Hand-over after the visit: benchtop cartridge oil filling machine

The customer fills vape cartridges by hand with syringes. It is slow, and the doses vary. They want a bench machine that carries one needle from cartridge to cartridge and gives each a measured dose of warm oil. We expect to build 300 a year.

**Work**
- Needle travel 300 x 300 mm level and 100 mm vertical, at 600 and 200 mm/s. Table load 7 kg.
- Their rack is 149 x 165 mm at the foot, with corners rounded 6 mm and two holes for 5 mm pins, 150 mm apart on its long centre line. The cartridge rims stand 70 mm above its underside. The needle must reach 10 mm into them. The rack is lifted out by hand.
- Doses of 0.3 to 1 ml, within 2%. A hundred doses of 0.5 ml in five minutes.

**Oil**
- About 1 Pa s when warm. At least 350 ml on board.
- Held at a set temperature up to 120 °C all the way to the needle, and ready within 30 minutes.
- 14-gauge needles with Luer lock hubs, ISO 80369-7.
- Oil-wetted dosing parts out for washing within 15 minutes, with hand tools.

**Place**
- Indoor bench, IP20. 700 x 700 mm of bench including everything that moves, under a shelf at 900 mm. Two people carry it, so 50 kg at most.
- 230 V by an IEC C14 inlet, 650 W at most.
- An emergency stop must cut motion and heat. The needle must not drop when power fails.

Our shop saws, mills, turns, prints, cuts and bends sheet, and welds. Outside firms extrude, cast, mould, forge, coat and make circuit boards.

The designer's answer:

**What thick, warm oil asks for**

A 0.5 ml dose in 0.5 s is 1 ml/s. Through 40.5 mm of 1.6 mm needle bore, oil of 1 Pa s needs 8 x 1 x 0.0405 x 10⁻⁶ / (π x 0.0008⁴) = 2.5 bar. Pushing it out is easy. Drawing it in is harder, because suction has less than 1 bar to work with.

That settles where the oil stands. A fixed tank would spare the head some weight, but at the pump's full 1.57 ml/s each metre of 4 mm hose costs 2.5 bar. So the cup rides on the head, 100 mm beside the needle, and about 60 mm of hose costs 0.15 bar.

Air pressure on a timed valve would be simpler than a pump, but its dose follows the oil's thickness, and so its temperature. A plunger displaces the same volume either way. With a 10 mm bore, 0.5 ml is 6.4 mm of stroke, and the 40 mm stroke holds 3.1 ml.

**Move the table or the bridge**

The head with pump and full cup is about 7 kg, and with its vertical slide about 12 kg. A moving bridge would carry all that fore and aft as well: 60 N gives 12 kg only 5 m/s², before the bridge's own weight. A table of about 2 kg with 7 kg on it gets 6.7 m/s² from the same force. So the bridge is fixed and the table moves.

The beam is 450 mm long: 300 of travel, a 98 mm carriage and two 18 mm bumpers make 434. The base below has the same width and takes the electrics.

**One slide section, used twice**

At 300 a year, dies for long aluminium profiles pay and moulds for large housings don't. One 98 x 44 mm section in 6063 makes the X beam and the Z body, and one cover section closes both. Left and right columns are the same profile turned end for end. Rail seats are milled in one set-up, since a die doesn't hold a rail's straightness.

The X and Z carriages, the table and the pump's back plate, motor plate and bearing block are milled from 6061. Cup, barrel, plunger and valve body are stainless 316. The console is laser-cut steel, bent, welded and coated. Shrouds are stainless. The fixture plate is phenolic. Its corner blocks leave a 150 x 166 mm pocket for the rack, and two half-round notches let fingers under it.

Dowels square the columns to the base and the beam to the columns. One pin of each pair sits in a hole and the other in a slot, so scatter in their distance doesn't jam them.

**X and Y: belts**

Each has a NEMA 23 stepper of 1.2 N m and a 20-tooth, 3 mm pulley of 9.55 mm radius. Half the holding torque gives 0.6 / 0.00955 = 63 N. Stepping 40 mm in 0.25 s takes 2.6 m/s², or 31 N on X and 23 N on Y. At the motor's full 2.8 A, X would peak at 120 N, and the feet are estimated to hold about 67 N m against 65. The control limits acceleration, but a fault could undo that, so the X driver itself is set to two thirds of that current, 1.9 A: 65 x 2/3 = 43 N m against 67, and 63 x 2/3 = 42 N for the 31 N needed. Each carriage runs on four 12 mm rail blocks. At 60 mm a turn, 600 mm/s is 600 rev/min.

**Z: a screw and a brake**

A belt alone would leave 70 N hanging on the motor. A 12 x 10 ball screw turns that into 0.11 N m, but it still runs back when power fails, so the motor has a 1 N m power-off brake. The axis is rated at 220 N. Weight and 4 m/s² of acceleration need about 97 N. The motor stands upright in a box behind the slide, above the beam, and drives the screw by a short 1:1 belt.

**The pump when the needle clogs**

A NEMA 17 motor of 0.4 N m turns an 8 x 2 ball screw. At stall it pushes 0.4 x 2π x 0.85 / 0.002 = 1,070 N, under the screw's 1.3 kN. That is 136 bar in the bore. The barrel's thinnest ring, 10 mm inside and 14.6 outside, then sees about 38 MPa, which 316 steel bears, as even at 150 °C it yields only above 150 MPa. Whether the Luer joint holds this pressure too has to be tested; if it doesn't, a clog shoots off the needle and hot oil. So before release the pump needs a relief valve that opens well below what the joint holds; it is one more part to wash. Its place on the valve body, and where it lets the hot oil go, must still be worked out.

The thrust line lies 61 mm from the middle of the pump plate and bends it. The plate is 14 mm thick; at 8 mm it would be (14/8)³ = 5.4 times as flexible. The plunger's neck floats 0.5 mm each way in a fork, so the bent plate presses the piston against the bore only through friction at the plunger's head. PTFE rings guide the piston and FKM rings seal it. Sprung balls at inlet and outlet keep the oil going one way.

**Heat in three places**

The cup has a 150 W mat, the valve body a 100 W cartridge in a block, and the hose a 25 W tape. Full cup and oil take about 1.3 kJ/K, so a rise of 100 K takes 130 kJ / 150 W = 14 minutes before losses. Each heater has its own cut-out. Phenolic pads slow the heat on its way into the plates.

**Bought parts and cables**

Rails, ball screws, motors, belts, drivers, heaters, the oil valve and the panel units are bought. The loom climbs inside the left column, passes a drag chain into the motor box, and arches to the head. Heater and probe cables are separate. The stop button opens a contactor that feeds drivers, heaters and brake.

**Building and opening it**

The base comes first, then the Y module, right column, X slide and left column, which closes the bridge. The Z slide and the head are built on the bench and bolted on. The electrics stand on a drawer whose face is the console, so they are wired in the open; four screws release it later.

For washing, four screws free the pump shroud. Two more and the tube nut free the valve body, which comes forward with barrel and plunger.

**Check against the brief**

- Travel: met, 300 x 300 x 100 mm. The needle covers the whole 192 x 208 mm plate.
- Speeds: to be tested, as stepper torque falls with speed.
- Table load of 7 kg: met; with the table it is 9 kg or 88 N, and each of the four rail blocks is rated at 3.72 kN.
- Rack: met, with 0.5 mm round it. Needle reach: met; the tip stops 56 mm above the plate, 14 mm below the rims.
- Dose range: met; 1 ml is 12.7 mm of stroke. The 2%: to be tested. The plunger's head has 0.1 mm of end play, which is 0.008 ml, so the control takes it up after each refill.
- A hundred in five minutes: about 1.35 s each plus a 2 s refill every six doses, by calculation. To be tested, because thick oil may need a slower refill.
- Oil on board: met, π/4 x 4.7² x 23.2 cm = about 400 ml against 350.
- 120 °C to the needle: missed in the hose, whose thermostat opens at 80 °C. Before release the tape needs a control that follows the set temperature up to 120 °C. Room for a third controller, relay and probe, and for one more live core and one more probe pair to the head, must still be worked out. Cup and pump can be set to 120 °C; whether the barrel, warmed only through the valve body, holds it must be worked out. Warm-up in 30 minutes: to be tested, once it is worked out how fast heat reaches the middle of 47 mm of thick oil.
- Needle: met, a 6% cone, 4 mm at its tip and 7.5 mm long, with a Luer lock collar.
- Washing in 15 minutes: to be tested.
- Bench space of 700 x 700 mm: met, 557 mm wide over both ends of X travel and 592 mm deep with the table at the rear.
- Height: met, about 790 mm over the cable arch, under a shelf at 900.
- Mass: met by estimate, about 40 kg of the 50 allowed; to be weighed.
- Supply: the C14 inlet is met. Heaters take 275 W, which leaves 375 W for the 24 V supply. At its full 350 W output, its losses would take it past that, so the drives' greatest draw must be worked out, then measured.
- IP20: to be tested.
- Emergency stop: met for the power to drives and heaters. How far a moving table or carriage then coasts is to be tested; bumpers end its travel. Needle on power failure: met while the Z belt is whole, since the brake sits on the motor's side of it. A torn belt would drop the head, and in use even a brake on the screw wouldn't catch it, as power holds it open. So before release the motor with its brake must stand on top of the slide and turn the ball screw directly; the cable arch passes there and sinks with the head, so a new way for it must still be worked out.
- Yearly 300: the processes suit it, but it isn't shown; our shop's hours for each machine and the outside firms' capacity must be worked out. Cost: not costed.

Weak spots remain. At stall the pump plate is estimated to use 0.48 of the neck's 0.5 mm. That is too close for an estimate, so before release the fork's 5.5 mm slot must be widened; the new fit needs a test. The steppers have no encoders, so a lost step shows only at the next homing.

The model doesn't yet have the four changes needed before release: it still lacks the pump's relief valve and the hose tape's new control, its fork has the narrow slot, and its Z motor still stands behind the slide and drives the screw by a belt.

design.py (build123d, millimetres) builds the pieces and their assembly, and ends with product, the parts list, where each made piece names the folder of its shop programs. Its other words: bodies: what moves as one, the first standing still; joins: how the copies of a body hold; joints: a tree, each at 0 in the pose drawn; holds_by: the pair that keeps a setting, or hand, or load; stops: copies that meet at the end of a range; couples: gears, screws, belts and cables; springs: their two ends; cables: drawn only; order: each copy with the way it comes from, and how far; show: about six seconds of the product at work; comes_out: pulls right out; slings: cloth or cord fast to two bodies; carries: the load of its use; yearly: how many are made in a year; spec: the ratings, loads, sizes and flows of such a product; drives: what moves each axis; tools: tool points with their payload; unit: two parts of one bought reducer or screw. Part 1 of 6:

FILE: design.py
"""Benchtop cartridge oil filler: a 300 x 300 x 100 bridge robot with a heated oil cup and a plunger pump."""

import math
from functools import cache

from build123d import *


# ---------------------------------------------------------------- standards
PITCH = {3: 0.5, 4: 0.7, 5: 0.8, 6: 1.0}  # ISO metric coarse
CLEARANCE = {3: 3.4, 4: 4.5, 5: 5.5, 6: 6.6}
COUNTERBORE = {3: 6, 4: 8, 5: 9.5, 6: 11}
COUNTERSINK = 2.24  # ISO 10642 head over thread diameter
LEAD_IN = 0.5
EDGE_BREAK = 0.25  # on cut edges that a hand meets
G14_D, G14_PITCH = 13.157, 1.337  # pipe thread G1/4
NEMA23_SIDE, NEMA23_L, NEMA23_HOLES, NEMA23_PILOT, NEMA23_SHAFT, NEMA23_SHAFT_L, NEMA23_FLANGE = 56.4, 56, 47.14, 38.1, 8, 21, 5
NEMA17_SIDE, NEMA17_L, NEMA17_HOLES, NEMA17_PILOT, NEMA17_SHAFT, NEMA17_SHAFT_L = 42.3, 40, 31, 22, 5, 24
SHAFT_FLAT = 0.5
CAP_HEADS = {3: (5.5, 3, 2.5), 4: (7, 4, 3), 5: (8.5, 5, 4), 6: (10, 6, 5)}  # ISO 4762: across, high, key
BUTTON_HEADS = {3: (5.7, 1.65, 2), 4: (7.6, 2.2, 2.5), 5: (9.5, 2.75, 3)}  # ISO 7380
PAN_HEADS = {3: (5.6, 2.4), 4: (8, 3.1)}  # ISO 7045
WASHERS = {4: (4.3, 9, 0.8), 5: (5.3, 10, 1)}  # ISO 7089
NUT_M4, TOOTHED_WASHER = (7, 3.2), (4.3, 8, 0.5)  # ISO 4032: across flats, high; DIN 6797
LOCK_NUTS = {4: (7, 3.2, 5)}  # ISO 10511: across flats, thread, high
DOWEL_D, DOWEL_L, DOWEL_IN, DOWEL_PAST = 4, 12, 7, 1  # ISO 2338, pressed so far into one piece; each hole is reamed so far past the pin
DOWEL_SLOT, DOWEL_SLOT_DEEP = (6, 4.03), DOWEL_L - DOWEL_IN + DOWEL_PAST  # the other piece has a hole for one pin of each pair and this slot for the second
SCREW_NUTS = {6: (12, 5), 8: (14, 6.5)}  # square lock nuts of ball screw supports: across, high
CLINCH, CLINCH_SHANK, STUD_D, STUD_L = {3: (4.2, 6.3, 1.5), 4: (5.4, 7.9, 2)}, 0.9, 4, 10  # self-clinching nuts: hole, body, high
RAIL_W, RAIL_H, RAIL_PITCH, RAIL_SEAT = 12, 8, 25, 3.5  # miniature profile rail 12
BLOCK_L, BLOCK_W, BLOCK_TOP, BLOCK_HOLES = 45.4, 27, 13, 20
BELT_PITCH, BELT_BACK, BELT_LAND, BELT_TOOTH = 3, 0.8, 0.38, 1.14  # HTD 3M
PULLEY_TEETH, PULLEY_FLANGE = 20, 23
PULLEY_R = PULLEY_TEETH * BELT_PITCH / (2 * math.pi)
PULLEY_DEGREES = 360 / (PULLEY_TEETH * BELT_PITCH)  # for each mm of belt
BEARING_695, BEARING_726, BEARING_608 = (5, 13, 4, 7.6), (6, 19, 6, 10.2), (8, 22, 7, 12.5)  # bore, outside, width, inner ring
SEAT_GRIP, RING_PROUD = 0.01, 0.2  # bearing seats N7; a pair stands proud of its seat, so that the retainer clamps it

# ---------------------------------------------------------------- base
FOOT_H = 15
BASE_W, BASE_L, BASE_H = 450, 480, 120
DECK_Z = FOOT_H + BASE_H
SIDE_T, SIDE_WALL = 30, 2.5
SLOT_Z, TOP_SLOT_IN = (22, 102), 15
SLOT_MOUTH, SLOT_W, SLOT_LIP, SLOT_DEEP = 8.2, 13, 2.5, 10  # T-slots under the trim
TRIM_W, TRIM_T = 10.8, 1
DECK_T, DECK_LAP = 3, 4
FLOOR_T, FLOOR_LAP, RUNNER_W, RUNNER_T = 2, 15, 5.5, 1.5  # the floor is a drawer on two runners, and the console is its face
LEDGE_W, LEDGE_Z, LEDGE_T = 13, 4, 5  # keeps the drawer from tipping
INNER_W = BASE_W - 2 * SIDE_T
CROSS_Y, CROSS_W, CROSS_H, CROSS_WALL = (90, 330), 20, 30, 5
FOOT_AT, FOOT_D = ((200, 20), (220, 450)), (20, 16)  # the rear pair stands wide, under the bridge
FLOOR_SCREW_STEP = 150
SIDE_PORTS = ((6, 8), (4.5, 114.5))  # in from the side and up, for the rear panel's screws
HARNESS_Y, HARNESS_Z, HARNESS_D = 446, 62, 28  # way from the base into the left column
PANEL_T = 1.5
BEND_R = 1.5

# ---------------------------------------------------------------- console
CONSOLE_D, CONSOLE_FLAT, LIP_Z, LIP_H, LIP_OVER, CHEEK_LAP = 95, 9, 45, 8, 7, 10
SLOPE = math.degrees(math.atan2(BASE_H - LIP_Z, CONSOLE_D - CONSOLE_FLAT))
CHEEK_SCREWS = ((6, 32), (6, 91))  # y and z
SCREEN_AT, SCREEN_SIZE, SCREEN_CUTOUT, SCREEN_GLASS = (-122, 55.5), (137, 83), (130, 76), (95, 54)  # across and up the slope
THERMO_AT, THERMO_SIZE, THERMO_CUTOUT = ((16, 84.5), (16, 35.5)), (79, 42), (72, 37)
STOP_AT, BUTTON_STEP, BUTTON_HOLE, STOP_HOLE = (148, 66), 44, 22.2, 16.2
BUTTON_AT = [(STOP_AT[0] + side * BUTTON_STEP, STOP_AT[1]) for side in (-1, 1)]
HEAT_BUTTON_X, ROCKER_X, SWITCH_Z, ROCKER_CUTOUT = 8, 148, 18, (28.5, 22)

# ---------------------------------------------------------------- electrics in the base
SUPPLY_AT, SUPPLY_SIZE, SUPPLY_HOLES = (-112, 275), (115, 215, 30), (50, 150)
DRIVER_AT, DRIVER_SIZE, DRIVER_HOLES = [(15 + 45 * k, 250) for k in range(4)], (34, 118, 75.5), 112
BOARD_AT, BOARD_SIZE, BOARD_CORNER, BOARD_T, BOARD_HOLES, BOARD_LIFT, STANDOFF_D = (80, 130), (160, 90), 3, 1.6, (150, 80), 8, 4.2
REAR_SOCKETS = {"X sensor": -64, "Z sensor": -50, "pump sensors": -35, "X": -18, "Y": -1, "Z": 16, "pump": 33, "pedal": 48, "fan": 60}
FRONT_SOCKETS = {"supply": -62, "relay": -46, "brake": -33, "Y sensor": -19, "screen": 10, "panel": 40, "ready": 58}
SOCKETS = {name: (x, side * (BOARD_SIZE[1] / 2 - 7)) for side, edge in ((1, REAR_SOCKETS), (-1, FRONT_SOCKETS)) for name, x in edge.items()}
SSR_AT, SSR_HOLES = ((-150, 115), (-95, 115)), 47.6
CONTACTOR_AT, CONTACTOR_HOLES = (-42, 115), [(-17.5, -25), (17.5, 25)]
STRIP_AT, STRIP_HOLES = (-110, 45), 96
FILTER_AT, FILTER_HOLES = (-100, 425), 60
FLOOR_EARTHS = {"rear panel": (-50, 440), "head": (-25, 440), "console": (-95, 14), "heaters": (-115, 14), "supply": (-95, 156)}
REAR_EARTHS = {"inlet": (-70, 80), "floor": (-70, 60), "frame": (-70, 20)}
TRAY_EARTH, SIDE_EARTH = (-60, -40), (-187, 395)
VENT_AT, VENT_SLOT, VENT_STEP, VENT_COUNT = (80, 40), (4, 44), 10, 15
INLET_AT, INLET_CUTOUT, INLET_HOLES = (-130, 50), (27.5, 32), 40  # on the rear panel: x, and z over the base's underside
FAN_AT, FAN_SIZE, FAN_T, FAN_HOLES = (115, 60), 80, 25, 71.5
PEDAL_AT, PEDAL_HOLE = (48, 35), 16.2

# ---------------------------------------------------------------- bridge
COLUMN_T, COLUMN_D, COLUMN_L, COLUMN_Y, COLUMN_Z = 27, 120, 456, 424, FOOT_H + 3
COLUMN_WALLS, COLUMN_HOLLOWS = (5, 4), ((-39.5, -25.5), (-14.5, 43.5))  # inner and outer wall; hollows from front to rear
COLUMN_BOLT_STEP, COLUMN_BOLT_HOLE = 40, 12
COLUMN_DOWEL_STEP, COLUMN_DOWEL_Z = 102, 91
COLUMN_TOP = COLUMN_Z + COLUMN_L
CAP_T, CAP_SCREWS = 1.5, ((18, -56), (18, 56))

# One section serves the X beam and the Z body. Along it runs u, across it a, and h from its back to its lips.
SLIDE_W, SLIDE_D = 98, 44
SLIDE_FLOOR, SLIDE_CHANNEL, SLIDE_INSIDE, SLIDE_PAD, SLIDE_PAD_T = 5, 21, 41, 32.5, 6
SLIDE_PORTS = [(side * 44.5, h) for side in (-1, 1) for h in (13, 38)]
BEAM_DOWELS = [(side * 33, 4) for side in (-1, 1)]
SLIDE_BED, SEAT_STOCK, DATUM_H = 18, 0.5, 1.5  # half the channel's floor; what the die leaves for the mill; the first rail's shoulder
RIB_W, RIB_DEEP, RIB_STEP = 8, 0.6, 18
COVER_W, COVER_FLAT, COVER_BACK, COVER_FRONT, COVER_T, COVER_SCREWS = 78, 56, 53, 60, 2, 30
CARRIAGE_BACK = SLIDE_PAD + BLOCK_TOP
CARRIAGE_T, EAR_T, EAR_A, EAR_TOP = 6.5, 10, 46, 62
RAIL_A = 27
SENSOR_A, SENSOR_GAP, SENSOR_HOLES, SENSOR_FOOT, SENSOR_H = 26, 13, 15, 3.5, 19
LEAD_A, LEAD_HOLE = 28.5, 8.5  # lets a sensor's plug through
FLAG_H, FLAG_ARM, FLAG_L, FLAG_W, FLAG_T = 16.25, 8, 17, 6, 1
BUMPER_D, BUMPER_H, BUMPER_SEAT = 18, 20, 15
BUMPER_FOOT_D, BUMPER_FOOT_H = 14, 13.5  # a steel foot lifts the bumper's ring, and the screw's head that backs it, over the rail blocks into the carriage's way
BELT_W, SHIM_T, IDLER_SINK = 15, 0.5, 1
PULLEY_L = BELT_W + 3
POST_L, POST_BACK, POST_SCREWS, POST_LOW, POST_TOP, POST_SINK, CLIP_T = 42, -6, 26, -8, 9, 4, 1
IDLER_SLOT = (17.5, 5.5)
SLIDER_W, SLIDER_T, SLIDER_ENDS, JACK_H, JACK_THREAD = 15, 12, (-23, 7), -7, 15  # a jack screw draws each idler's slider back

X_TRAVEL, X_AT, X_CARRIAGE_L, X_BLOCKS, X_RAIL_L = 300, -148, 98, 48, 395
X_MOTOR_U, X_IDLER_U = 195, -195
BEAM_Z = COLUMN_TOP - SLIDE_W / 2
BEAM_BACK_Y = COLUMN_Y - COLUMN_D / 2 + COVER_BACK
X_COVER_L, X_COVER_SCREW_U = 501, 244.5
REAR_COVER_D = COLUMN_Y + COLUMN_D / 2 - BEAM_BACK_Y
REAR_COVER_L, REAR_COVER_WALL, REAR_COVER_BACK = BASE_W - 0.2, 4, 2.5
REAR_COVER_PORTS = ((44.5, -20), (44.5, -56), (-44.5, -56))
Z_MOUNT_SCREWS = 22

CHAIN_H, CHAIN_W, CHAIN_R, CHAIN_WALL, CHAIN_Y, CHAIN_BEND_X, CHAIN_BEND_LINKS = 19, 42, 57, 1.5, 455, 51, 8
CHAIN_PITCH = 2 * CHAIN_R * math.sin(math.pi / (2 * CHAIN_BEND_LINKS))
CHAIN_LINKS, CHAIN_TAB, CHAIN_SCREWS = 8, 16, 28  # in each straight run
CHAIN_END_X = CHAIN_BEND_X - CHAIN_LINKS * CHAIN_PITCH
CHAIN_SCREW_X = CHAIN_END_X - CHAIN_TAB / 2
CHAIN_DROP_X, CHAIN_DROP_D = -175, 26
BRACKET_T, BRACKET_L, BRACKET_H, BRACKET_D, BRACKET_SCREWS = 2, 44, 26, 48, 28

# ---------------------------------------------------------------- Y module and table
Y_W, Y_H, Y_FRONT, Y_L = 120, 28, 10, 468
Y_TRAVEL, Y_MID, Y_AT = 300, 261, -149
Y_WALL_H, Y_SKIRT_Z, Y_COVER_T, Y_PLATE_T = 11.5, 17.5, 2, 1.5
Y_PAD, Y_FLOOR, Y_TROUGH, Y_BOLT_A = 5, 3, 15, 51
Y_MOTOR_U, Y_IDLER_U, Y_POST_U = 176, -220, -15
Y_BODY_PORT, Y_COVER_PORT = (45, 6), (55.5, 24)
DECK_BUSH_HOLE = 12
Y_START, Y_END = Y_FRONT - Y_MID, Y_FRONT + Y_L - Y_MID
SADDLE_W, SADDLE_CHEEK, SADDLE_LOW, SADDLE_TOP, SADDLE_SCREWS = 142, 10, 2, 33, 70
SADDLE_ROOF, SADDLE_TUNNEL, SADDLE_PLAY = 25, 22.5, 1
TABLE_SIZE, TABLE_T, TABLE_GRID = (192, 140), 10, (160, 40)
FIXTURE_SIZE, FIXTURE_T, FIXTURE_FORWARD, FIXTURE_R = (192, 208), 12, 18, 6
FIXTURE_STEP, NOTCH_R, NOTCH_X, PIN_D, PIN_L = (40, 37.5), 47, 100, 5, 18
CORNER_L, CORNER_LEG, CORNER_H, CORNER_IN, CORNER_HOLE = 44, 16, 11, 5, 31
FIXTURE_DOWEL = (60, 68)
RACK_RIM, DIP = 70, 6  # a rack holds the cartridges' rims so far over the plate, and the needle dips so far into each

# ---------------------------------------------------------------- Z slide
Z_TRAVEL, Z_MID, Z_AT, Z_FOOT, Z_L, Z_CAP_T = 100, 503.5, 49, 340, 308, 9
Z_START, Z_END = Z_FOOT - Z_MID, Z_FOOT + Z_L - Z_MID
Z_CARRIAGE_L, Z_BLOCKS, Z_RAIL_L = 130, 80, 229
HEAD_SCREW_STEP, Z_COVER_SCREW_IN = 34.5, 4.5
LUG_W, LUG_T, LUG_H = 40, 8, 9
Z_SCREW_D, Z_LEAD, Z_SCREW_H, Z_SHOULDER_U, Z_THREAD_L = 12, 10, 21, 95.5, 180
Z_NUT_D, Z_NUT_L, Z_NUT_FLANGE, Z_NUT_PCD = 24, 22, (40, 30, 10), 32
SCREW_BLOCK_W, SCREW_BLOCK_H, SCREW_BLOCK_SCREWS, SHOULDER_T, RETAINER_T, RETAINER_SCREWS = 35, 30, 26, 3, 2, 29
NUT_BLOCK_L, NUT_BLOCK_U, NUT_BLOCK_SCREWS, COLLAR_L, BUTTON_SINK = 16, 4.5, 14, 3, 2.4
NUT_PLAY = 0.5  # a ball nut finds its screw's line before it is tightened
Z_BELT_W, Z_BELT_C, Z_PULLEY_U = 9, 57, 128.5
Z_MOTOR_SLIDE, Z_MOTOR_SLOT = (6.5, 1.5), 5  # the motor slides in until the belt passes a flange, and out to tighten it
Z_MOTOR_U, MOTOR_PLATE_T, Z_MOTOR_PLATE, Z_MOTOR_PLATE_SCREWS, BRAKE_D, BRAKE_L = 116.5, 8, (60, 68), 24, 50, 34
BOX_D, BOX_L, BOX_WALL, BOX_BACK = 75, 154, 3, 4
BOX_PORTS = [(side * 44.5, -h) for side in (-1, 1) for h in (5, BOX_D - 5)]
BOX_FLOOR_FLANGE, BOX_FLOOR_SCREWS = 16, 24
BOX_INLET_A, BUSH_HOLE, WRAP_EXIT, WRAP_D = 30, 20, (34, -50), 16

# ---------------------------------------------------------------- head; x from the needle, y from the pump plate's face
HEAD_Z, HEAD_H, HEAD_T, HEAD_LEFT, HEAD_RIGHT = 467, 166, 8, -130, 56
PUMP_Z, PUMP_H, PUMP_W = 397, 332, 68
PUMP_T, PUMP_THREAD_DEEP = 14, 8
EDGE_SCREW_Y = PUMP_T - 4  # the screws in its edges
PUMP_SCREWS = [(x, z) for x in (-27, 27) for z in (520, 615)]
SHROUD_T, SHROUD_D, SHROUD_H, SHROUD_R, SHROUD_SCREW_Z = 1, 88, 335, 1.5, (447, 663)
# The pump shroud is drawn off forward; the cables enter through two plates that stay on the pump
WRAP_ENTRY, SHROUD_CUT_Y, SHROUD_CUT_X, SHROUD_CUT_Z, SHROUD_GAP = (-20, -53), -66, -5.5, 436, 0.5
LOOM_PLATE_T, LOOM_PLATE_SCREW_X, LEAD_PLATE_T, LEAD_PLATE_Y, LEAD_PLATE_SCREW_Z = 2, (-28, -12), 1.5, -41, (404, 428)
MAINS_ENTRY, MAINS_HOLE, PROBE_ENTRY, PROBE_HOLE = (-10, 410), 9, (-28, 426), 7
NEEDLE_Y, NEEDLE_TIP_Z = -54, 345
STROKE, PLUNGER_MID, PUMP_RAIL_L, PUMP_SCREW_Y, PUMP_LEAD = 40, 532, 90, -37, 2
PUMP_CARRIAGE, PUMP_SHELF_Y, PUMP_SHELF_TOP, PUMP_SENSOR_X, PUMP_BUMPER_X = (44, 11, 32), -61, 7, -25, 21
PLUNGER_HEAD, NECK_D, NECK_L, HEAD_PLAY, HEAD_POCKET = 4, 4.5, 4, 0.1, 10  # the plunger's head floats between the carriage and a fork
FORK_SIZE, FORK_T, FORK_SLOT, FORK_SCREWS = (38, 13), 2, 5.5, 28
PUMP_SCREW_D, PUMP_THREAD_L, PUMP_NUT_D, PUMP_NUT_L, PUMP_NUT_FLANGE, PUMP_NUT_HOLES = 8, 91, 14, 12, (27, 18, 4), (18.2, 10.5)
PUMP_BLOCK_Z, PUMP_BLOCK_W, PUMP_BLOCK_D, PUMP_RETAINER_SCREWS, PUMP_BACK_SCREWS = 590, 34, 53, 26, 22
PUMP_FOOT_T, PUMP_FOOT_H, PUMP_FOOT_SCREWS = 12, 36, 22
COUPLING_Z, COUPLING_L, PUMP_MOTOR_Z, PUMP_MOTOR_PLATE = 614, 25, 651, (46, 60)
VALVE_Z, VALVE_SIZE, VALVE_SCREW, VALVE_DOWEL_Z, INLET_Z = 402, (38, 26, 28), (13, 23), 6, 415
PORT_D, BARREL_THREAD, FINE, PORT_DEEP, PORT_THREAD, PASSAGE_D = 10, 16, 1, 10, 8.3, 3
RING_CORD, RING_SEAT = 1.5, 1  # an O-ring lies in each thread's relief, in a seat so much wider than the thread
HEATER_W, HEATER_H, PAD_T, HEATER_AT, PROBE_AT, CARTRIDGE_D = 40, 50, 6, (-20, 13.5), (-20, 37), 6.5
THERMOSTAT_HOLES, HEATER_EARTH, PUMP_EARTH, CUP_EARTH = 24, (-6, 40), (-28, 675), (0, 20.5)
FITTING_AF, FITTING_HEX, FITTING_THREAD, FITTING_NOSE, RELIEF_L, INLET_NOSE = 14, 5, 7, 2, 2, 8
CONE_D, CONE_TAPER = 7.5, math.tan(math.radians(12))  # 24 degree cone of DIN 3861, 6 LL
LUER_TIP, LUER_L, LUER_TAPER, LOCK_SHORT = 4, 7.5, 0.06, 2.1  # 6% Luer lock, ISO 80369-7
LOCK_ROOT, LOCK_CREST, LOCK_LUGS, LOCK_LEAD, LOCK_FLANK, LOCK_LAND = 8, 7, 7.8, 5, 0.5, 0.4  # its two-start thread, and the hub's lugs
LOCK_D, LOCK_SEAT_D, LOCK_SEAT_L, LOCK_GRIP = 10, 6.5, 3, 0.03  # its collar is pressed on the nozzle
# Each check ball lifts in a chamber until it meets the mouth of its spring's bore; the oil passes ball and spring by a slot across that bore
BALL_D, CHAMBER_D, CHAMBER_DEEP, SPRING_BORE, SPRING_DEEP, BYPASS_L, BYPASS_W, BYPASS_DEEP = 5, 6.8, 3.7, 4.1, 5.7, 6.6, 2.5, 8.5
SPRING_D, SPRING_WIRE, SPRING_COILS, SPRING_FREE = 3.8, 0.3, 7, 7
BALL_SEATED, BALL_STOPPED, BALL_IN_SPRING = (math.sqrt(BALL_D**2 - d**2) / 2 for d in (PASSAGE_D, SPRING_BORE, SPRING_D - 2 * SPRING_WIRE))
BALL_LIFT = PORT_DEEP - FITTING_THREAD - FITTING_NOSE + CHAMBER_DEEP - BALL_SEATED - BALL_STOPPED
SPRING_L = BALL_LIFT + BALL_STOPPED - BALL_IN_SPRING + SPRING_DEEP
BORE, BARREL_D, BARREL_L, PISTON_L, STEM_D = 10, 22, 52, 19, 8
NOSE_PLAY, PLUNGER_GAP = 0.1, 0.3  # the barrel's nose fills its port, and the plunger sweeps the air out down to the port's floor
PLUNGER_L = PLUNGER_MID - STROKE / 2 - (VALVE_Z + VALVE_SIZE[2] - PORT_DEEP + PLUNGER_GAP)
PISTON_PLAY, GROOVE_D, GROOVE_W, GROOVE_Z = 0.15, 7.5, 2, (6, 10)  # for O-rings 7 x 1.5
GUIDE_D, GUIDE_W, GUIDE_Z, GUIDE_PLAY = 8, 3, (1.5, 14), 0.04  # two PTFE rings keep the steel off the bore
CUP_X, CUP_D, CUP_WALL, CUP_Z, CUP_BOTTOM_H, CUP_TUBE_L = -100, 53, 3, 468, 24, 232
CUP_THREAD, CUP_THREAD_L, CUP_CAP_D, CUP_CAP_H, CUP_CAP_ROOF = 52, 12, 59, 19, 4
CUP_BOSS_D, CUP_BOSS_H, CUP_SPIGOT, CUP_OUTLET = 22, 11, 3, 8
CUP_SHROUD_W, CUP_SHROUD_D, CUP_SHROUD_R = 76, 85, 12
CLAMP_Z, CLAMP_T, CLAMP_FOOT, CLAMP_PAD_T, CLAMP_SLIT, CLAMP_BOLT_X, CLAMP_FOOT_SCREWS = (497, 621), 12, 50, 3, 3.2, 32, 32
CLAMP_SPOT_FACE, CLAMP_SPOT_W, CLAMP_SPOT_R = -22, 8, 6  # a flat in the clamp's round corner, on which its screw's hole starts
CUP_SHROUD_SCREW_Y = 10  # behind the cup's axis
MAT_Z, MAT_H, MAT_T, LAGGING_T = 515, 100, 1.5, 5
OIL_VALVE_L, OIL_VALVE_BALL, ELBOW_Z, ELBOW_REACH = 24, 11, 425, 22
TUBE_D, TUBE_WALL, TUBE_R, TUBE_ANGLE, TUBE_SOCKET = 6, 1, 12, 25, 6
PLUG_AT, PLUG_LEAN, PLUG_L = (-59, -44, 670), 9, 26
JUNCTION_AT, JUNCTION_SIZE, JUNCTION_HOLES = (-74, 557), (44, 70, 20), (-12, 80)  # behind the cup; its screws lie so far aside and apart

# ---------------------------------------------------------------- directions and hole patterns
UP, DOWN, LEFT, RIGHT, FRONT, REAR = (0, 0, 1), (0, 0, -1), (-1, 0, 0), (1, 0, 0), (0, -1, 0), (0, 1, 0)
STAND, HANG = (Align.CENTER, Align.CENTER, Align.MIN), (Align.CENTER, Align.CENTER, Align.MAX)
CUT = Mode.SUBTRACT


def grid(dx, dy, x=0, y=0):
    """The corners of a rectangle, or the ends of a line, about x, y."""
    return [(x + i, y + j) for i in sorted({-dx / 2, dx / 2}) for j in sorted({-dy / 2, dy / 2})]


def row(count, step):
    return [(k - (count - 1) / 2) * step for k in range(count)]


def at_x(x, spots):
    return [(x, y, z) for y, z in spots]


def at_y(y, spots):
    return [(x, y, z) for x, z in spots]


def at_z(z, spots):
    return [(x, y, z) for x, y in spots]


def rail_holes(length, sides=(-RAIL_A, RAIL_A)):
    return [(u, a) for a in sides for u in row(int((length - 10) // RAIL_PITCH) + 1, RAIL_PITCH)]


def block_holes(apart):
    return [hole for block in grid(apart, 2 * RAIL_A) for hole in grid(BLOCK_HOLES, BLOCK_HOLES, *block)]


def seat_cuts(pad, inner):
    """Both rail seats, with the shoulder that the first rail is pushed against: from a, to a, down to h."""
    return [(inner, SLIDE_INSIDE, pad), (-SLIDE_INSIDE, -inner, pad + DATUM_H), (-RAIL_A - RAIL_W / 2, -inner, pad)]


def bumper_spots(travel, carriage, a=RAIL_A):
    return grid(travel + carriage + BUMPER_D, 0, 0, a)


SLIDE_CUTS, Y_CUTS = [*seat_cuts(SLIDE_PAD, SLIDE_BED), (-SLIDE_BED, SLIDE_BED, SLIDE_FLOOR)], seat_cuts(Y_PAD, Y_TROUGH)
X_SENSOR = (-(X_TRAVEL + X_CARRIAGE_L) / 2 - SENSOR_GAP, -SENSOR_A)  # Y's lies alike
Z_SENSOR = ((Z_TRAVEL + Z_CARRIAGE_L) / 2 + SENSOR_GAP, -SENSOR_A)
PUMP_SENSORS = grid(STROKE + PUMP_CARRIAGE[2] + 2 * SENSOR_GAP, 0, 0, -PUMP_SENSOR_X)
PUMP_BUMPERS = bumper_spots(STROKE, PUMP_CARRIAGE[2], -PUMP_BUMPER_X)
Y_BOLTS = [(y - Y_MID, side * Y_BOLT_A) for y in CROSS_Y for side in (-1, 1)]
Y_BODY_PORTS, Y_COVER_PORTS = (grid(2 * a, 0, 0, h) for a, h in (Y_BODY_PORT, Y_COVER_PORT))
SADDLE_HOLES = grid(SADDLE_SCREWS, SADDLE_W - SADDLE_CHEEK)
SADDLE_DOWELS, FIXTURE_DOWELS = grid(0, SADDLE_W - SADDLE_CHEEK), grid(2 * FIXTURE_DOWEL[0], 0, 0, FIXTURE_DOWEL[1])
TABLE_DOWELS = [(a, u) for u, a in SADDLE_DOWELS], [(x, y - FIXTURE_FORWARD) for x, y in FIXTURE_DOWELS]  # from below, and from above
FIXTURE_PINS = grid(0, 4 * FIXTURE_STEP[1])
FIXTURE_GRID = [(x, y) for x in row(3, FIXTURE_STEP[0]) for y in row(5, FIXTURE_STEP[1]) if (x, y) not in FIXTURE_PINS]
FIXTURE_SCREWS = [(side * FIXTURE_STEP[0], k * FIXTURE_STEP[1]) for side in (-1, 1) for k in (-1, 2)]
CORNER_HOLES = ((CORNER_HOLE, CORNER_LEG / 2), (CORNER_LEG / 2, CORNER_HOLE))
CORNERS = [Location((sx * (FIXTURE_SIZE[0] / 2 - CORNER_IN), sy * (FIXTURE_SIZE[1] / 2 - CORNER_IN), FIXTURE_T), (0, 0, turn)) for sx, sy, turn in ((-1, -1, 0), (1, -1, 90), (1, 1, 180), (-1, 1, 270))]
CORNER_SCREWS = [tuple((corner * Location(hole)).position)[:2] for corner in CORNERS for hole in CORNER_HOLES]
COLUMN_BOLTS = [(y, FOOT_H + z - COLUMN_Z) for y in row(3, COLUMN_BOLT_STEP) for z in SLOT_Z]
BEAM_SCREWS, REAR_COVER_SCREWS, BEAM_PINS = ([(BEAM_BACK_Y - h - COLUMN_Y, BEAM_Z + a - COLUMN_Z) for a, h in spots] for spots in (SLIDE_PORTS, REAR_COVER_PORTS, BEAM_DOWELS))
SIDE_DOWELS = grid(COLUMN_DOWEL_STEP, 0, COLUMN_Y, COLUMN_DOWEL_Z)
COLUMN_DOWELS = [(y - COLUMN_Y, FOOT_H + z - COLUMN_Z) for y, z in SIDE_DOWELS], BEAM_PINS  # at the foot, and at the beam
Z_MOUNT_HOLES = grid(2 * EAR_A, Z_MOUNT_SCREWS, BEAM_Z - Z_MID)
HEAD_SCREWS = [(u, side * EAR_A) for side in (-1, 1) for u in row(4, HEAD_SCREW_STEP)]
SCREW_BLOCK_L = SHOULDER_T + 2 * BEARING_608[2] - RING_PROUD
SCREW_BLOCK_U = (Z_SHOULDER_U - SHOULDER_T + SCREW_BLOCK_L / 2, Z_SHOULDER_U - Z_THREAD_L + SHOULDER_T - SCREW_BLOCK_L / 2)
TOP_BLOCK_HOLES, FOOT_BLOCK_HOLES = (grid(0, SCREW_BLOCK_SCREWS, u) for u in SCREW_BLOCK_U)
Z_NUT_HOLES = grid(Z_NUT_PCD / math.sqrt(2), Z_NUT_PCD / math.sqrt(2))
Z_MOTOR_PLATE_HOLES = grid(0, Z_MOTOR_PLATE_SCREWS, Z_MOTOR_U + MOTOR_PLATE_T / 2)
Z_COVER_HOLES = grid(Z_L - 2 * Z_COVER_SCREW_IN, COVER_SCREWS)
BOX_FOOT_U = Z_END - BOX_L
BOX_FLOOR_HOLES = grid(0, BOX_FLOOR_SCREWS, BOX_FOOT_U - BOX_FLOOR_FLANGE + 5)
CHAIN_TOP_Z = COLUMN_TOP + CHAIN_H / 2 + 2 * CHAIN_R  # the middle of the upper run
BRACKET_U, BRACKET_A = CHAIN_TOP_Z - CHAIN_H / 2 - Z_MID, X_AT - CHAIN_END_X  # the shelf's top, at the chain's end
BRACKET_HOLES = grid(0, BRACKET_SCREWS, BRACKET_U - BRACKET_H + 7, BRACKET_A)
HEATER_D = -NEEDLE_Y - VALVE_SIZE[1] / 2 - PAD_T
HEATER_SCREWS = grid(2 * VALVE_SCREW[0], 0, 0, VALVE_SCREW[1])
HEATER_DOWELS = grid(2 * VALVE_SCREW[0], 0, 0, VALVE_DOWEL_Z)
PUMP_FOOT_HOLES, PUMP_FOOT_DOWELS = (grid(PUMP_BACK_SCREWS, apart, 0, PUMP_FOOT_H / 2) for apart in (PUMP_FOOT_SCREWS, 0))
PUMP_BACK_HOLES = [(x, PUMP_BLOCK_Z + z) for x, z in PUMP_FOOT_HOLES] + grid(PUMP_BACK_SCREWS, 0, 0, PUMP_MOTOR_Z - MOTOR_PLATE_T / 2)
PUMP_DOWELS = [(x, VALVE_Z + z) for x, z in HEATER_DOWELS], [(x, PUMP_BLOCK_Z + z) for x, z in PUMP_FOOT_DOWELS]
PUMP_PLATE_DOWELS = [[(x, z - PUMP_Z) for x, z in pair] for pair in PUMP_DOWELS]
VALVE_BACK = Plane.XZ.offset(-VALVE_SIZE[1] / 2)
PUMP_SHELF_LOW = -PLUNGER_HEAD - HEAD_PLAY
FORK_HOLES = grid(FORK_SCREWS, 0, 0, NEEDLE_Y)
JUNCTION_SCREWS = grid(0, JUNCTION_HOLES[1], JUNCTION_HOLES[0])
CLAMP_BACK = PUMP_T - NEEDLE_Y - CLAMP_PAD_T  # from the cup's axis to the clamp's foot
CLAMP_HOLES = [hole for z in CLAMP_Z for hole in grid(CLAMP_FOOT_SCREWS, 0, CUP_X, z + CLAMP_T / 2)]
UNIT_HOLES = [hole for spots, apart in ((DRIVER_AT, (0, DRIVER_HOLES)), (SSR_AT, (0, SSR_HOLES)), ([STRIP_AT], (STRIP_HOLES, 0)), ([FILTER_AT], (FILTER_HOLES, 0))) for spot in spots for hole in grid(*apart, *spot)]
UNIT_HOLES += [(CONTACTOR_AT[0] + x, CONTACTOR_AT[1] + y) for x, y in CONTACTOR_HOLES]
FLOOR_SCREWS = [(x, -FLOOR_LAP / 2) for x in row(3, FLOOR_SCREW_STEP)]
FEET = [(side * x, y) for side in (-1, 1) for x, y in FOOT_AT]
REAR_SCREWS = [(side * (BASE_W / 2 - inward), z) for side in (-1, 1) for inward, z in SIDE_PORTS]


# ---------------------------------------------------------------- features
def facing(spots, out, frame=Location()):
    """A place at each spot whose z points out of the work."""
    return [frame * Plane(spot, z_dir=out).location for spot in spots]


def block(x, y, z, mode=Mode.ADD):
    """A box between two x, two y and two z."""
    with Locations((sum(x) / 2, sum(y) / 2, sum(z) / 2)):
        Box(abs(x[1] - x[0]), abs(y[1] - y[0]), abs(z[1] - z[0]), mode=mode)


def patch(x, y, mode=Mode.ADD, r=0):
    """A rectangle between two x and two y."""
    with Locations((sum(x) / 2, sum(y) / 2)):
        if r:
            RectangleRounded(abs(x[1] - x[0]), abs(y[1] - y[0]), r, mode=mode)
        else:
            Rectangle(abs(x[1] - x[0]), abs(y[1] - y[0]), mode=mode)


def both(size):
    return -size / 2, size / 2


def boss(spots, out, d, length):
    with Locations(*facing(spots, out)):
        Cylinder(d / 2, length, align=STAND)


def drill(spots, out, d, depth):
    with Locations(*facing(spots, out)):
        Cylinder(d / 2, depth, align=HANG, mode=CUT)


def lead_in(spots, out, d, size=LEAD_IN):
    with Locations(*facing(spots, out)):
        Cone(d / 2 - size, d / 2 + size, 2 * size, align=HANG, mode=CUT)


def tap(spots, out, size, depth):
    """A blind thread over its tapping hole."""
    drill(spots, out, size - PITCH[size], depth + 2 * PITCH[size])
    drill(spots, out, size, depth)


def dowel_holes(spots, out):
    """For pins that are pressed into the piece."""
    drill(spots, out, DOWEL_D, DOWEL_IN + DOWEL_PAST)


def dowel_slot(pair):
    """Round the second pin, along the line between the two."""
    (x0, y0), (x1, y1) = pair
    with BuildSketch() as slot:
        with Locations((x1, y1)):
            SlotOverall(*DOWEL_SLOT, rotation=math.degrees(math.atan2(y1 - y0, x1 - x0)))
    return slot.sketch


def hole_and_slot(pair, face, deep=DOWEL_SLOT_DEEP):
    """Slips over two pins whatever their distance: the hole places the piece, the slot squares it. The face's normal points into the piece."""
    drill([face.from_local_coords(pair[0])], -face.z_dir, DOWEL_D, deep)
    prism(dowel_slot(pair), 0, deep, face, CUT)


def sawn_edges(piece, axis):
    """Round both ends of a profile."""
    levels = piece.edges().group_by(axis)
    return levels[0] + levels[-1]


def cut_edges(piece, sheet):
    """Along the narrow faces that the laser leaves on a sheet of that thickness, without round holes."""
    narrow = [face for face in piece.faces().filter_by(GeomType.PLANE) if face.area < sheet * face.outer_wire().length / 2]
    return ShapeList(edge for face in narrow for edge in face.edges() if abs(edge.length - sheet) > 0.001)


def brush(edges, size):
    """With a size of 0 the sheet stays as it is cut."""
    if size:
        chamfer(edges, size)


def off(axis, level):
    """Picks the edges whose middle doesn't lie at that level."""
    return lambda edge: abs(edge.center().dot(axis.direction) - level) > 0.001


def counterbore(spots, out, size, depth, sink):
    drill(spots, out, CLEARANCE[size], depth)
    drill(spots, out, COUNTERBORE[size], sink)


def countersink(spots, out, size, depth):
    drill(spots, out, CLEARANCE[size], depth)
    with Locations(*facing(spots, out)):
        Cone(size / 2, COUNTERSINK * size / 2, (COUNTERSINK - 1) * size / 2, align=HANG, mode=CUT)


def prism(section, start, end, plane=Plane.YZ, mode=Mode.ADD):
    """A section drawn out along the plane's normal."""
    extrude(plane.offset(start) * section, amount=end - start, dir=plane.z_dir, mode=mode)


def outline(*points):
    with BuildSketch() as sketch:
        with BuildLine():
            Polyline(*points, close=True)
        make_face()
    return sketch.sketch


def turn(*points):
    """A profile of radii and heights, revolved about z."""
    revolve(Plane.XZ * outline(*points), Axis.Z)


def strip(points, thickness, radius):
    """The section of a bent sheet whose outside runs through the points, turning left."""
    corners = [Vector(p) for p in points]
    lefts = [Vector(a.Y - b.Y, b.X - a.X).normalized() for a, b in zip(corners, corners[1:])]
    inside = [p + (m + n) * thickness / (1 + m.dot(n)) for p, m, n in zip(corners, lefts[:1] + lefts, lefts + lefts[-1:])]
    with BuildSketch() as sketch:
        add(outline(*corners, *inside[::-1]))
        for bends, r in ((inside[1:-1], radius), (corners[1:-1], radius + thickness)):
            fillet([v for v in sketch.vertices() if any((Vector(v) - bend).length < 0.001 for bend in bends)], r)
    return sketch.sketch


# ================================================================ base
def t_slot():
    """The mouth of a T-slot with the recess for its trim; it opens toward -x at x = 0."""
    patch((0, TRIM_T), both(TRIM_W + 0.2), CUT)
    patch((0, SLOT_LIP), both(SLOT_MOUTH), CUT)


def side_section():
    with BuildSketch() as section:
        patch((0, SIDE_T), (0, BASE_H))
        fillet(section.vertices().group_by(Axis.X)[0], 1)
        patch((SIDE_T, SIDE_T + RUNNER_W), (0, RUNNER_T))
        patch((SIDE_T, SIDE_T + LEDGE_W), (LEDGE_Z, LEDGE_Z + LEDGE_T))
        patch((SIDE_T - DECK_LAP, SIDE_T), (BASE_H - DECK_T, BASE_H), CUT)
        with Locations(*[(0, z) for z in SLOT_Z]):
            t_slot()
            patch((SLOT_LIP, SLOT_DEEP), both(SLOT_W), CUT, 0.5)
        with Locations(Location((TOP_SLOT_IN, BASE_H), (0, 0, -90))):
            t_slot()
            patch((SLOT_LIP, 6), both(SLOT_W - 2), CUT, 0.5)
        for start, wall, heights in ((SLOT_DEEP + 3, SIDE_WALL, (13, 31)), (SIDE_WALL, SIDE_WALL, (37, 86)), (SLOT_DEEP + 3, CROSS_WALL, (91, 111))):  # hollows
            patch((start, SIDE_T - wall), heights, CUT, 2)
    return section.sketch


def along_side(hand, spots):
    """From y and z in the base to x and z on a side; hand is 1 on the right, where x runs to the rear."""
    return [(BASE_L / 2 + hand * (y - BASE_L / 2), z) for y, z in spots]


def base_side(hand):
    """x runs along it, y inward."""
    with BuildPart() as side:
        prism(side_section(), 0, BASE_L)
        counterbore(at_y(0, along_side(hand, [(y, SLOT_Z[1]) for y in CROSS_Y])), FRONT, 6, SIDE_T, SIDE_T - CROSS_WALL)
        tap(at_y(0, along_side(hand, CHEEK_SCREWS)), FRONT, 4, 8)
        dowel_holes(at_y(0, along_side(hand, SIDE_DOWELS)), FRONT)
        tap(at_x((1 + hand) * BASE_L / 2, SIDE_PORTS), (hand, 0, 0), 4, 10)
        tap(at_z(0, along_side(hand, [(y, BASE_W / 2 - x) for x, y in FOOT_AT])), DOWN, 5, 9.5)
        if hand < 0:
            drill(at_z(LEDGE_Z, along_side(hand, [(SIDE_EARTH[1], BASE_W / 2 + SIDE_EARTH[0])])), DOWN, 4, LEDGE_T)
            drill(at_y(0, along_side(hand, [(HARNESS_Y, HARNESS_Z)])), FRONT, HARNESS_D, SIDE_T)
    return side.part


def make_right_base_side():
    return base_side(1)


def make_left_base_side():
    return base_side(-1)


def trim_section():
    leg, barb = SLOT_MOUTH / 2 - 0.05, 0.4
    half = [(0, TRIM_W / 2), (TRIM_T, TRIM_W / 2), (TRIM_T, leg), (SLOT_LIP, leg), (SLOT_LIP + 0.1, leg + barb), (SLOT_LIP + 1.3, leg - 0.3), (SLOT_LIP + 1.3, leg - 1), (TRIM_T, leg - 1)]
    return outline(*half, *[(x, -y) for x, y in half[::-1]])


SIDE_TRIM_L = COLUMN_Y - COLUMN_D / 2 - CHEEK_LAP


def trim(length):
    with BuildPart() as piece:
        prism(trim_section(), *both(length))
    return piece.part


def make_side_trim():
    return trim(SIDE_TRIM_L)


def make_top_trim():
    return trim(BASE_L)


def make_cross_member():
    with BuildPart() as bar:
        Box(INNER_W, CROSS_W, CROSS_H)
        for side in (-1, 1):
            tap([(side * INNER_W / 2, 0, 0)], (side, 0, 0), 6, 13)
        tap(at_z(CROSS_H / 2, grid(2 * Y_BOLT_A, 0)), UP, 5, 13)
    return bar.part


def make_deck():
    with BuildPart() as deck:
        with BuildSketch():
            patch(both(INNER_W + 2 * DECK_LAP - 0.4), (0, BASE_L))
            with Locations((0, Y_MID + Y_MOTOR_U - SOCKET_L / 2)):  # openings under the Y module
                RectangleRounded(NEMA23_SIDE + 4, NEMA23_SIDE + SOCKET_L + 4, 4, mode=CUT)
            patch(both(SLIDER_W + 2), (Y_FRONT - Y_PLATE_T - 0.5, Y_MID + Y_IDLER_U + SLIDER_ENDS[1] + IDLER_SLOT[0] / 2), CUT)
            patch(both(SLIDER_W + 2), (Y_FRONT + Y_L - 0.5, BASE_L), CUT)
            with Locations((LEAD_A, Y_MID + X_SENSOR[0])):
                Circle(DECK_BUSH_HOLE / 2, mode=CUT)
            with Locations(*[(-a, Y_MID + u) for u, a in bumper_spots(Y_TRAVEL, X_CARRIAGE_L)]):
                Circle(4, mode=CUT)
            with Locations(*[(a, Y_MID + u) for u, a in Y_BOLTS]):
                Circle(CLEARANCE[5] / 2, mode=CUT)
        extrude(amount=DECK_T)
    return deck.part


def make_floor():
    with BuildPart() as floor:
        with BuildSketch():
            patch(both(INNER_W - 1), (-FLOOR_LAP, BASE_L - 1), r=3)
            with Locations(VENT_AT):
                with GridLocations(VENT_STEP, 1, VENT_COUNT, 1):
                    SlotOverall(VENT_SLOT[1], VENT_SLOT[0], rotation=90, mode=CUT)
        extrude(amount=FLOOR_T)
        drill(at_z(FLOOR_T, grid(*SUPPLY_HOLES, *SUPPLY_AT)), UP, CLEARANCE[4], FLOOR_T)
        drill(at_z(FLOOR_T, grid(*BOARD_HOLES, *BOARD_AT)), UP, STANDOFF_D, FLOOR_T)
        drill(at_z(FLOOR_T, UNIT_HOLES + FLOOR_SCREWS), UP, CLINCH[4][0], FLOOR_T)
        drill(at_z(FLOOR_T, FLOOR_EARTHS.values()), UP, STUD_D, FLOOR_T)
    return floor.part


def make_rear_panel():
    """Lies as seen from inside: x to the right, y up."""
    with BuildPart() as panel:
        with BuildSketch():
            patch(both(BASE_W - 0.6), (0, BASE_H), r=1)
            with Locations(INLET_AT):
                RectangleRounded(*INLET_CUTOUT, 1, mode=CUT)
            with Locations(FAN_AT):
                for offset_y in row(10, 7):  # the fan's grille
                    with Locations((0, offset_y)):
                        SlotOverall(2 * round(math.sqrt(38**2 - offset_y**2)), 4, mode=CUT)
        extrude(amount=PANEL_T)
        drill(at_z(PANEL_T, REAR_SCREWS + grid(FAN_HOLES, FAN_HOLES, *FAN_AT)), UP, CLEARANCE[4], PANEL_T)
        drill(at_z(PANEL_T, grid(INLET_HOLES, 0, *INLET_AT)), UP, CLINCH[3][0], PANEL_T)
        drill(at_z(PANEL_T, REAR_EARTHS.values()), UP, STUD_D, PANEL_T)
        drill(at_z(PANEL_T, [PEDAL_AT]), UP, PEDAL_HOLE, PANEL_T)
    return panel.part


# ================================================================ console; its origin is the base's
SLOPE_FACE = Plane((0, -CONSOLE_D, LIP_Z), x_dir=RIGHT, z_dir=(0, -math.sin(math.radians(SLOPE)), math.cos(math.radians(SLOPE))))
LIP_FACE = Plane((0, LIP_OVER - CONSOLE_D, 0), x_dir=RIGHT, z_dir=FRONT)
CONSOLE_EDGE = [(0, BASE_H), (-CONSOLE_FLAT, BASE_H), (-CONSOLE_D, LIP_Z), (-CONSOLE_D, LIP_Z - LIP_H)]


def make_console_panel(edge=EDGE_BREAK):
    """Its two long edges are brushed; its ends are welded."""
    with BuildPart() as panel:
        prism(strip(CONSOLE_EDGE, PANEL_T, BEND_R), *both(BASE_W))
        brush(cut_edges(panel, PANEL_T).filter_by(Axis.X), edge)
        with BuildSketch(SLOPE_FACE):
            with Locations(SCREEN_AT):
                RectangleRounded(*SCREEN_CUTOUT, 1)
            with Locations(*THERMO_AT):
                RectangleRounded(*THERMO_CUTOUT, 0.5)
            with Locations(*BUTTON_AT):
                Circle(BUTTON_HOLE / 2)
            with Locations(STOP_AT):
                Circle(STOP_HOLE / 2)
        extrude(amount=-PANEL_T, mode=CUT)
    return panel.part

def make_console_tray():
    top = LIP_Z + LIP_OVER * math.tan(math.radians(SLOPE)) - PANEL_T / math.cos(math.radians(SLOPE)) - 0.1
    with BuildPart() as tray:
        prism(strip([(LIP_OVER - CONSOLE_D, round(top, 1)), (LIP_OVER - CONSOLE_D, 0), (0, 0)], PANEL_T, BEND_R), *both(BASE_W))
        with BuildSketch(LIP_FACE):
            with Locations((HEAT_BUTTON_X, SWITCH_Z)):
                Circle(BUTTON_HOLE / 2)
            with Locations((ROCKER_X, SWITCH_Z)):
                RectangleRounded(*ROCKER_CUTOUT, 0.5)
        extrude(amount=-PANEL_T, mode=CUT)
        drill(at_z(0, [TRAY_EARTH]), DOWN, STUD_D, PANEL_T)
        drill(at_z(0, FLOOR_SCREWS), DOWN, CLEARANCE[4], PANEL_T)
    return tray.part


def make_console_cheek():
    """Lies flat: x to the rear, y up."""
    with BuildPart() as cheek:
        with BuildSketch() as sketch:
            add(outline((CHEEK_LAP, 0), (CHEEK_LAP, BASE_H), *CONSOLE_EDGE[1:], (LIP_OVER - CONSOLE_D, LIP_Z - LIP_H), (LIP_OVER - CONSOLE_D, 0)))
            bends = [CONSOLE_EDGE[1], CONSOLE_EDGE[2], (LIP_OVER - CONSOLE_D, 0)]
            fillet([v for v in sketch.vertices() if any(math.dist((v.X, v.Y), p) < 0.1 for p in bends)], BEND_R + PANEL_T)
        extrude(amount=PANEL_T)
        drill(at_z(PANEL_T, CHEEK_SCREWS), UP, CLEARANCE[4], PANEL_T)
    return cheek.part


# ================================================================ bridge
def column_section(hand):
    """Solid webs stand where the beam's screws pass; the left column is the same profile, end for end."""
    with BuildSketch() as section:
        patch((0, COLUMN_T), both(COLUMN_D), r=1)
        for span in COLUMN_HOLLOWS:
            patch((COLUMN_WALLS[0], COLUMN_T - COLUMN_WALLS[1]), [hand * y for y in span], CUT, 1.5)
        with Locations(*grid(0, 84)):  # two grooves inside, fine lines outside
            Rectangle(3, 3, mode=CUT)
        with Locations(*grid(0, 62, COLUMN_T), *grid(0, COLUMN_D, 18)):
            Rectangle(0.8, 0.8, rotation=45, mode=CUT)
    return section.sketch


X_JACK = (BEAM_BACK_Y - JACK_H - COLUMN_Y, BEAM_Z - COLUMN_Z)  # in the left column, under a plug


def handed(hand, spots):
    return [(hand * y, z) for y, z in spots]


def column(hand):
    """x runs outward from its inner face; hand is 1 on the right, where y runs to the rear."""
    with BuildPart() as piece:
        prism(column_section(hand), 0, COLUMN_L, Plane.XY)
        chamfer(sawn_edges(piece, Axis.Z), EDGE_BREAK)
        drill(at_x(COLUMN_T, COLUMN_BOLTS), RIGHT, COLUMN_BOLT_HOLE, COLUMN_T - COLUMN_WALLS[0])
        drill(at_x(COLUMN_T, COLUMN_BOLTS), RIGHT, CLEARANCE[6], COLUMN_T)
        countersink(at_x(COLUMN_T, handed(hand, BEAM_SCREWS + REAR_COVER_SCREWS)), RIGHT, 4, COLUMN_T)
        for pair in COLUMN_DOWELS:
            hole_and_slot(handed(hand, pair), Plane.YZ)
        tap(at_z(COLUMN_L, CAP_SCREWS), UP, 4, 9)
        tap(at_y(-hand * COLUMN_D / 2, grid(0, COVER_SCREWS, X_COVER_SCREW_U - BASE_W / 2, BEAM_Z - COLUMN_Z)), (0, -hand, 0), 4, 9)
        if hand < 0:
            drill([(0, COLUMN_Y - HARNESS_Y, FOOT_H + HARNESS_Z - COLUMN_Z), (0, COLUMN_Y - HARNESS_Y, BEAM_Z - COLUMN_Z)], LEFT, HARNESS_D, COLUMN_WALLS[0])
            drill(at_x(COLUMN_T, handed(hand, [X_JACK])), RIGHT, COLUMN_BOLT_HOLE, COLUMN_T - COLUMN_WALLS[0])
            drill(at_x(COLUMN_T, handed(hand, [X_JACK])), RIGHT, CLEARANCE[4], COLUMN_T)
    return piece.part


def make_right_column():
    return column(1)


def make_left_column():
    return column(-1)


def make_column_cap():
    with BuildPart() as cap:
        with BuildSketch():
            patch((0, COLUMN_T), both(COLUMN_D), r=1)
        extrude(amount=CAP_T)
        drill(at_z(CAP_T, CAP_SCREWS), UP, CLEARANCE[4], CAP_T)
    return cap.part


def datum_rib(pad):
    patch((-SLIDE_INSIDE, SEAT_STOCK - RAIL_A - RAIL_W / 2), (pad, pad + DATUM_H + SEAT_STOCK))


def slide_section():
    """As it leaves the die, with stock on its seats, walls and floor."""
    edge, c, wall, pad, floor = SLIDE_W / 2, SLIDE_CHANNEL, SLIDE_INSIDE - SEAT_STOCK, SLIDE_PAD + SEAT_STOCK, SLIDE_FLOOR + SEAT_STOCK
    with BuildSketch() as section:
        add(outline((0, 0), (edge, 0), (edge, SLIDE_D), (wall + 2, SLIDE_D), (wall, SLIDE_D - 2), (wall, pad), (c, pad), (c, SLIDE_FLOOR + 3), (SLIDE_BED, floor), (0, floor)))
        patch((c + 3, SLIDE_INSIDE), (SLIDE_FLOOR + 5, SLIDE_PAD - SLIDE_PAD_T), CUT, 1)  # hollow under the rail
        with Locations(*[(edge, SLIDE_D / 2 + h) for h in row(2, RIB_STEP)]):
            Rectangle(2 * RIB_DEEP, RIB_W, mode=CUT)
        mirror(about=Plane.YZ)
        datum_rib(SLIDE_PAD)
    return section.sketch


def milled_along(cuts, start, end):
    """Faces that are milled from end to end in one set-up."""
    for a0, a1, h in cuts:
        block((start, end), (a0, a1), (h, SLIDE_D), CUT)


def rail_seats(pad, thick, travel, carriage, rail, sensor):
    """Threads for two rails, two bumpers and the home sensor."""
    drill(at_z(pad, rail_holes(rail) + grid(SENSOR_HOLES, 0, *sensor)), UP, 3, thick + 1)
    drill(at_z(pad, bumper_spots(travel, carriage)), UP, 5, thick + 1)
    drill([(sensor[0], -LEAD_A, pad)], UP, LEAD_HOLE, pad)


def idler_slot(u):
    with BuildSketch() as slot:
        with Locations((u, 0)):
            SlotOverall(*IDLER_SLOT)
    return slot.sketch


def make_x_beam():
    with BuildPart() as beam:
        prism(slide_section(), *both(BASE_W))
        milled_along(SLIDE_CUTS, *both(BASE_W))
        rail_seats(SLIDE_PAD, SLIDE_PAD_T, X_TRAVEL, X_CARRIAGE_L, X_RAIL_L, X_SENSOR)
        drill([(X_MOTOR_U, 0, 0)], DOWN, NEMA23_PILOT + 0.1, SLIDE_FLOOR + 3)
        tap(at_z(0, grid(NEMA23_HOLES, NEMA23_HOLES, X_MOTOR_U)), DOWN, 4, 7.3)
        prism(idler_slot(X_IDLER_U), 0, SLIDE_FLOOR, Plane.XY, CUT)
        drill(at_z(0, grid(POST_SCREWS, 0, X_AT)), DOWN, 7, SLIDE_FLOOR)  # lets a key reach the belt post
        for side in (-1, 1):
            tap(at_x(side * BASE_W / 2, SLIDE_PORTS), (side, 0, 0), 4, 15)
            dowel_holes(at_x(side * BASE_W / 2, BEAM_DOWELS), (side, 0, 0))
    return beam.part


def make_idler_slider():
    """The nut of the idler's screw; it lies under z = 0, and its jack screw comes from -x."""
    with BuildPart() as slider:
        block(SLIDER_ENDS, both(SLIDER_W), (-SLIDER_T, 0))
        drill([(0, 0, 0)], UP, 5, SLIDER_T)
        tap([(SLIDER_ENDS[0], 0, JACK_H)], LEFT, 4, JACK_THREAD)
    return slider.part


def rear_cover_section():
    with BuildSketch() as section:
        patch(both(SLIDE_W), (-REAR_COVER_D, 0))
        patch(both(SLIDE_W - 2 * REAR_COVER_WALL), (REAR_COVER_BACK - REAR_COVER_D, 0), CUT)
        for a, h in REAR_COVER_PORTS:
            with Locations((a, h)):
                RectangleRounded(8, 8, 2)
    return section.sketch


def make_beam_rear_cover():
    with BuildPart() as cover:
        prism(rear_cover_section(), *both(REAR_COVER_L))
        chamfer(sawn_edges(cover, Axis.X), EDGE_BREAK)
        top = BEAM_BACK_Y - CHAIN_Y
        drill(at_y(SLIDE_W / 2, grid(0, CHAIN_SCREWS, CHAIN_SCREW_X, top)), REAR, 4, 9)
        drill([(CHAIN_DROP_X, SLIDE_W / 2, top)], REAR, CHAIN_DROP_D, REAR_COVER_WALL)
        for side in (-1, 1):
            tap(at_x(side * REAR_COVER_L / 2, REAR_COVER_PORTS), (side, 0, 0), 4, 15)
    return cover.part


def cover_section():
    edge, flat, high, rib = COVER_W / 2, COVER_FLAT / 2, COVER_FRONT - COVER_BACK, COVER_SCREWS / 2
    under = high - COVER_T
    half = [(flat, high), (edge, high - 4), (edge, 0), (edge - COVER_T, 0), (edge - COVER_T, under - 3.4), (flat - 0.4, under), (rib + 4, under), (rib + 4, 0), (rib - 4, 0), (rib - 4, under)]
    return outline(*half, *[(-a, h) for a, h in half[::-1]])


def slide_cover(length, holes):
    with BuildPart() as cover:
        prism(cover_section(), *both(length))
        chamfer(sawn_edges(cover, Axis.X), EDGE_BREAK)
        drill(at_z(0, holes), DOWN, CLEARANCE[4], COVER_FRONT - COVER_BACK)
    return cover.part


X_COVER_HOLES = grid(2 * X_COVER_SCREW_U, COVER_SCREWS)


def make_x_cover():
    return slide_cover(X_COVER_L, X_COVER_HOLES)


def make_z_cover():
    return slide_cover(Z_L, Z_COVER_HOLES)


def carriage(length, blocks, ear_holes, home):
    """A plate on four rail blocks, whose two ears reach round the cover."""
    high = EAR_TOP - CARRIAGE_BACK
    Box(length, 2 * EAR_A + EAR_T, high, align=STAND)
    block(both(length), both(2 * EAR_A - EAR_T), (CARRIAGE_T, high), CUT)
    counterbore(at_z(CARRIAGE_T, block_holes(blocks)), UP, 3, CARRIAGE_T, CARRIAGE_T - 3)
    tap(at_z(high, ear_holes), UP, 5, 11)
    tap([(home * length / 2, FLAG_ARM - SENSOR_A, FLAG_H - BLOCK_TOP)], (home, 0, 0), 3, 6)


def make_x_carriage():
    with BuildPart() as piece:
        carriage(X_CARRIAGE_L, X_BLOCKS, grid(Z_MOUNT_SCREWS, 2 * EAR_A), -1)
        drill(at_z(CARRIAGE_T, grid(POST_SCREWS, 0)), UP, 3, CARRIAGE_T)
    return piece.part


POST_FACE = round(PULLEY_R - BELT_LAND, 2)
GROOVE_R, GROOVE_DEEP = 1, 1.2
X_BELT_H, Y_BELT_H = (floor + SHIM_T + PULLEY_L / 2 for floor in (SLIDE_FLOOR, Y_FLOOR))
RISER_W, RISER_H = 12, CARRIAGE_BACK - X_BELT_H - POST_TOP - CLIP_T


def post_section():
    """Takes fourteen of the belt's teeth."""
    with BuildSketch() as section:
        patch(both(POST_L), (POST_BACK, POST_FACE))
        with Locations(*[(u, POST_FACE) for u in row(POST_L // BELT_PITCH, BELT_PITCH)]):
            SlotOverall(2 * GROOVE_DEEP, 2 * GROOVE_R, rotation=90, mode=CUT)
    return section.sketch


def make_y_belt_post():
    """Screwed from above, through the saddle; the belt's middle is at z = 0."""
    with BuildPart() as post:
        prism(post_section(), POST_LOW, POST_TOP, Plane.XY)
        tap(at_z(POST_TOP, grid(POST_SCREWS, 0)), UP, 3, 8)
    return post.part
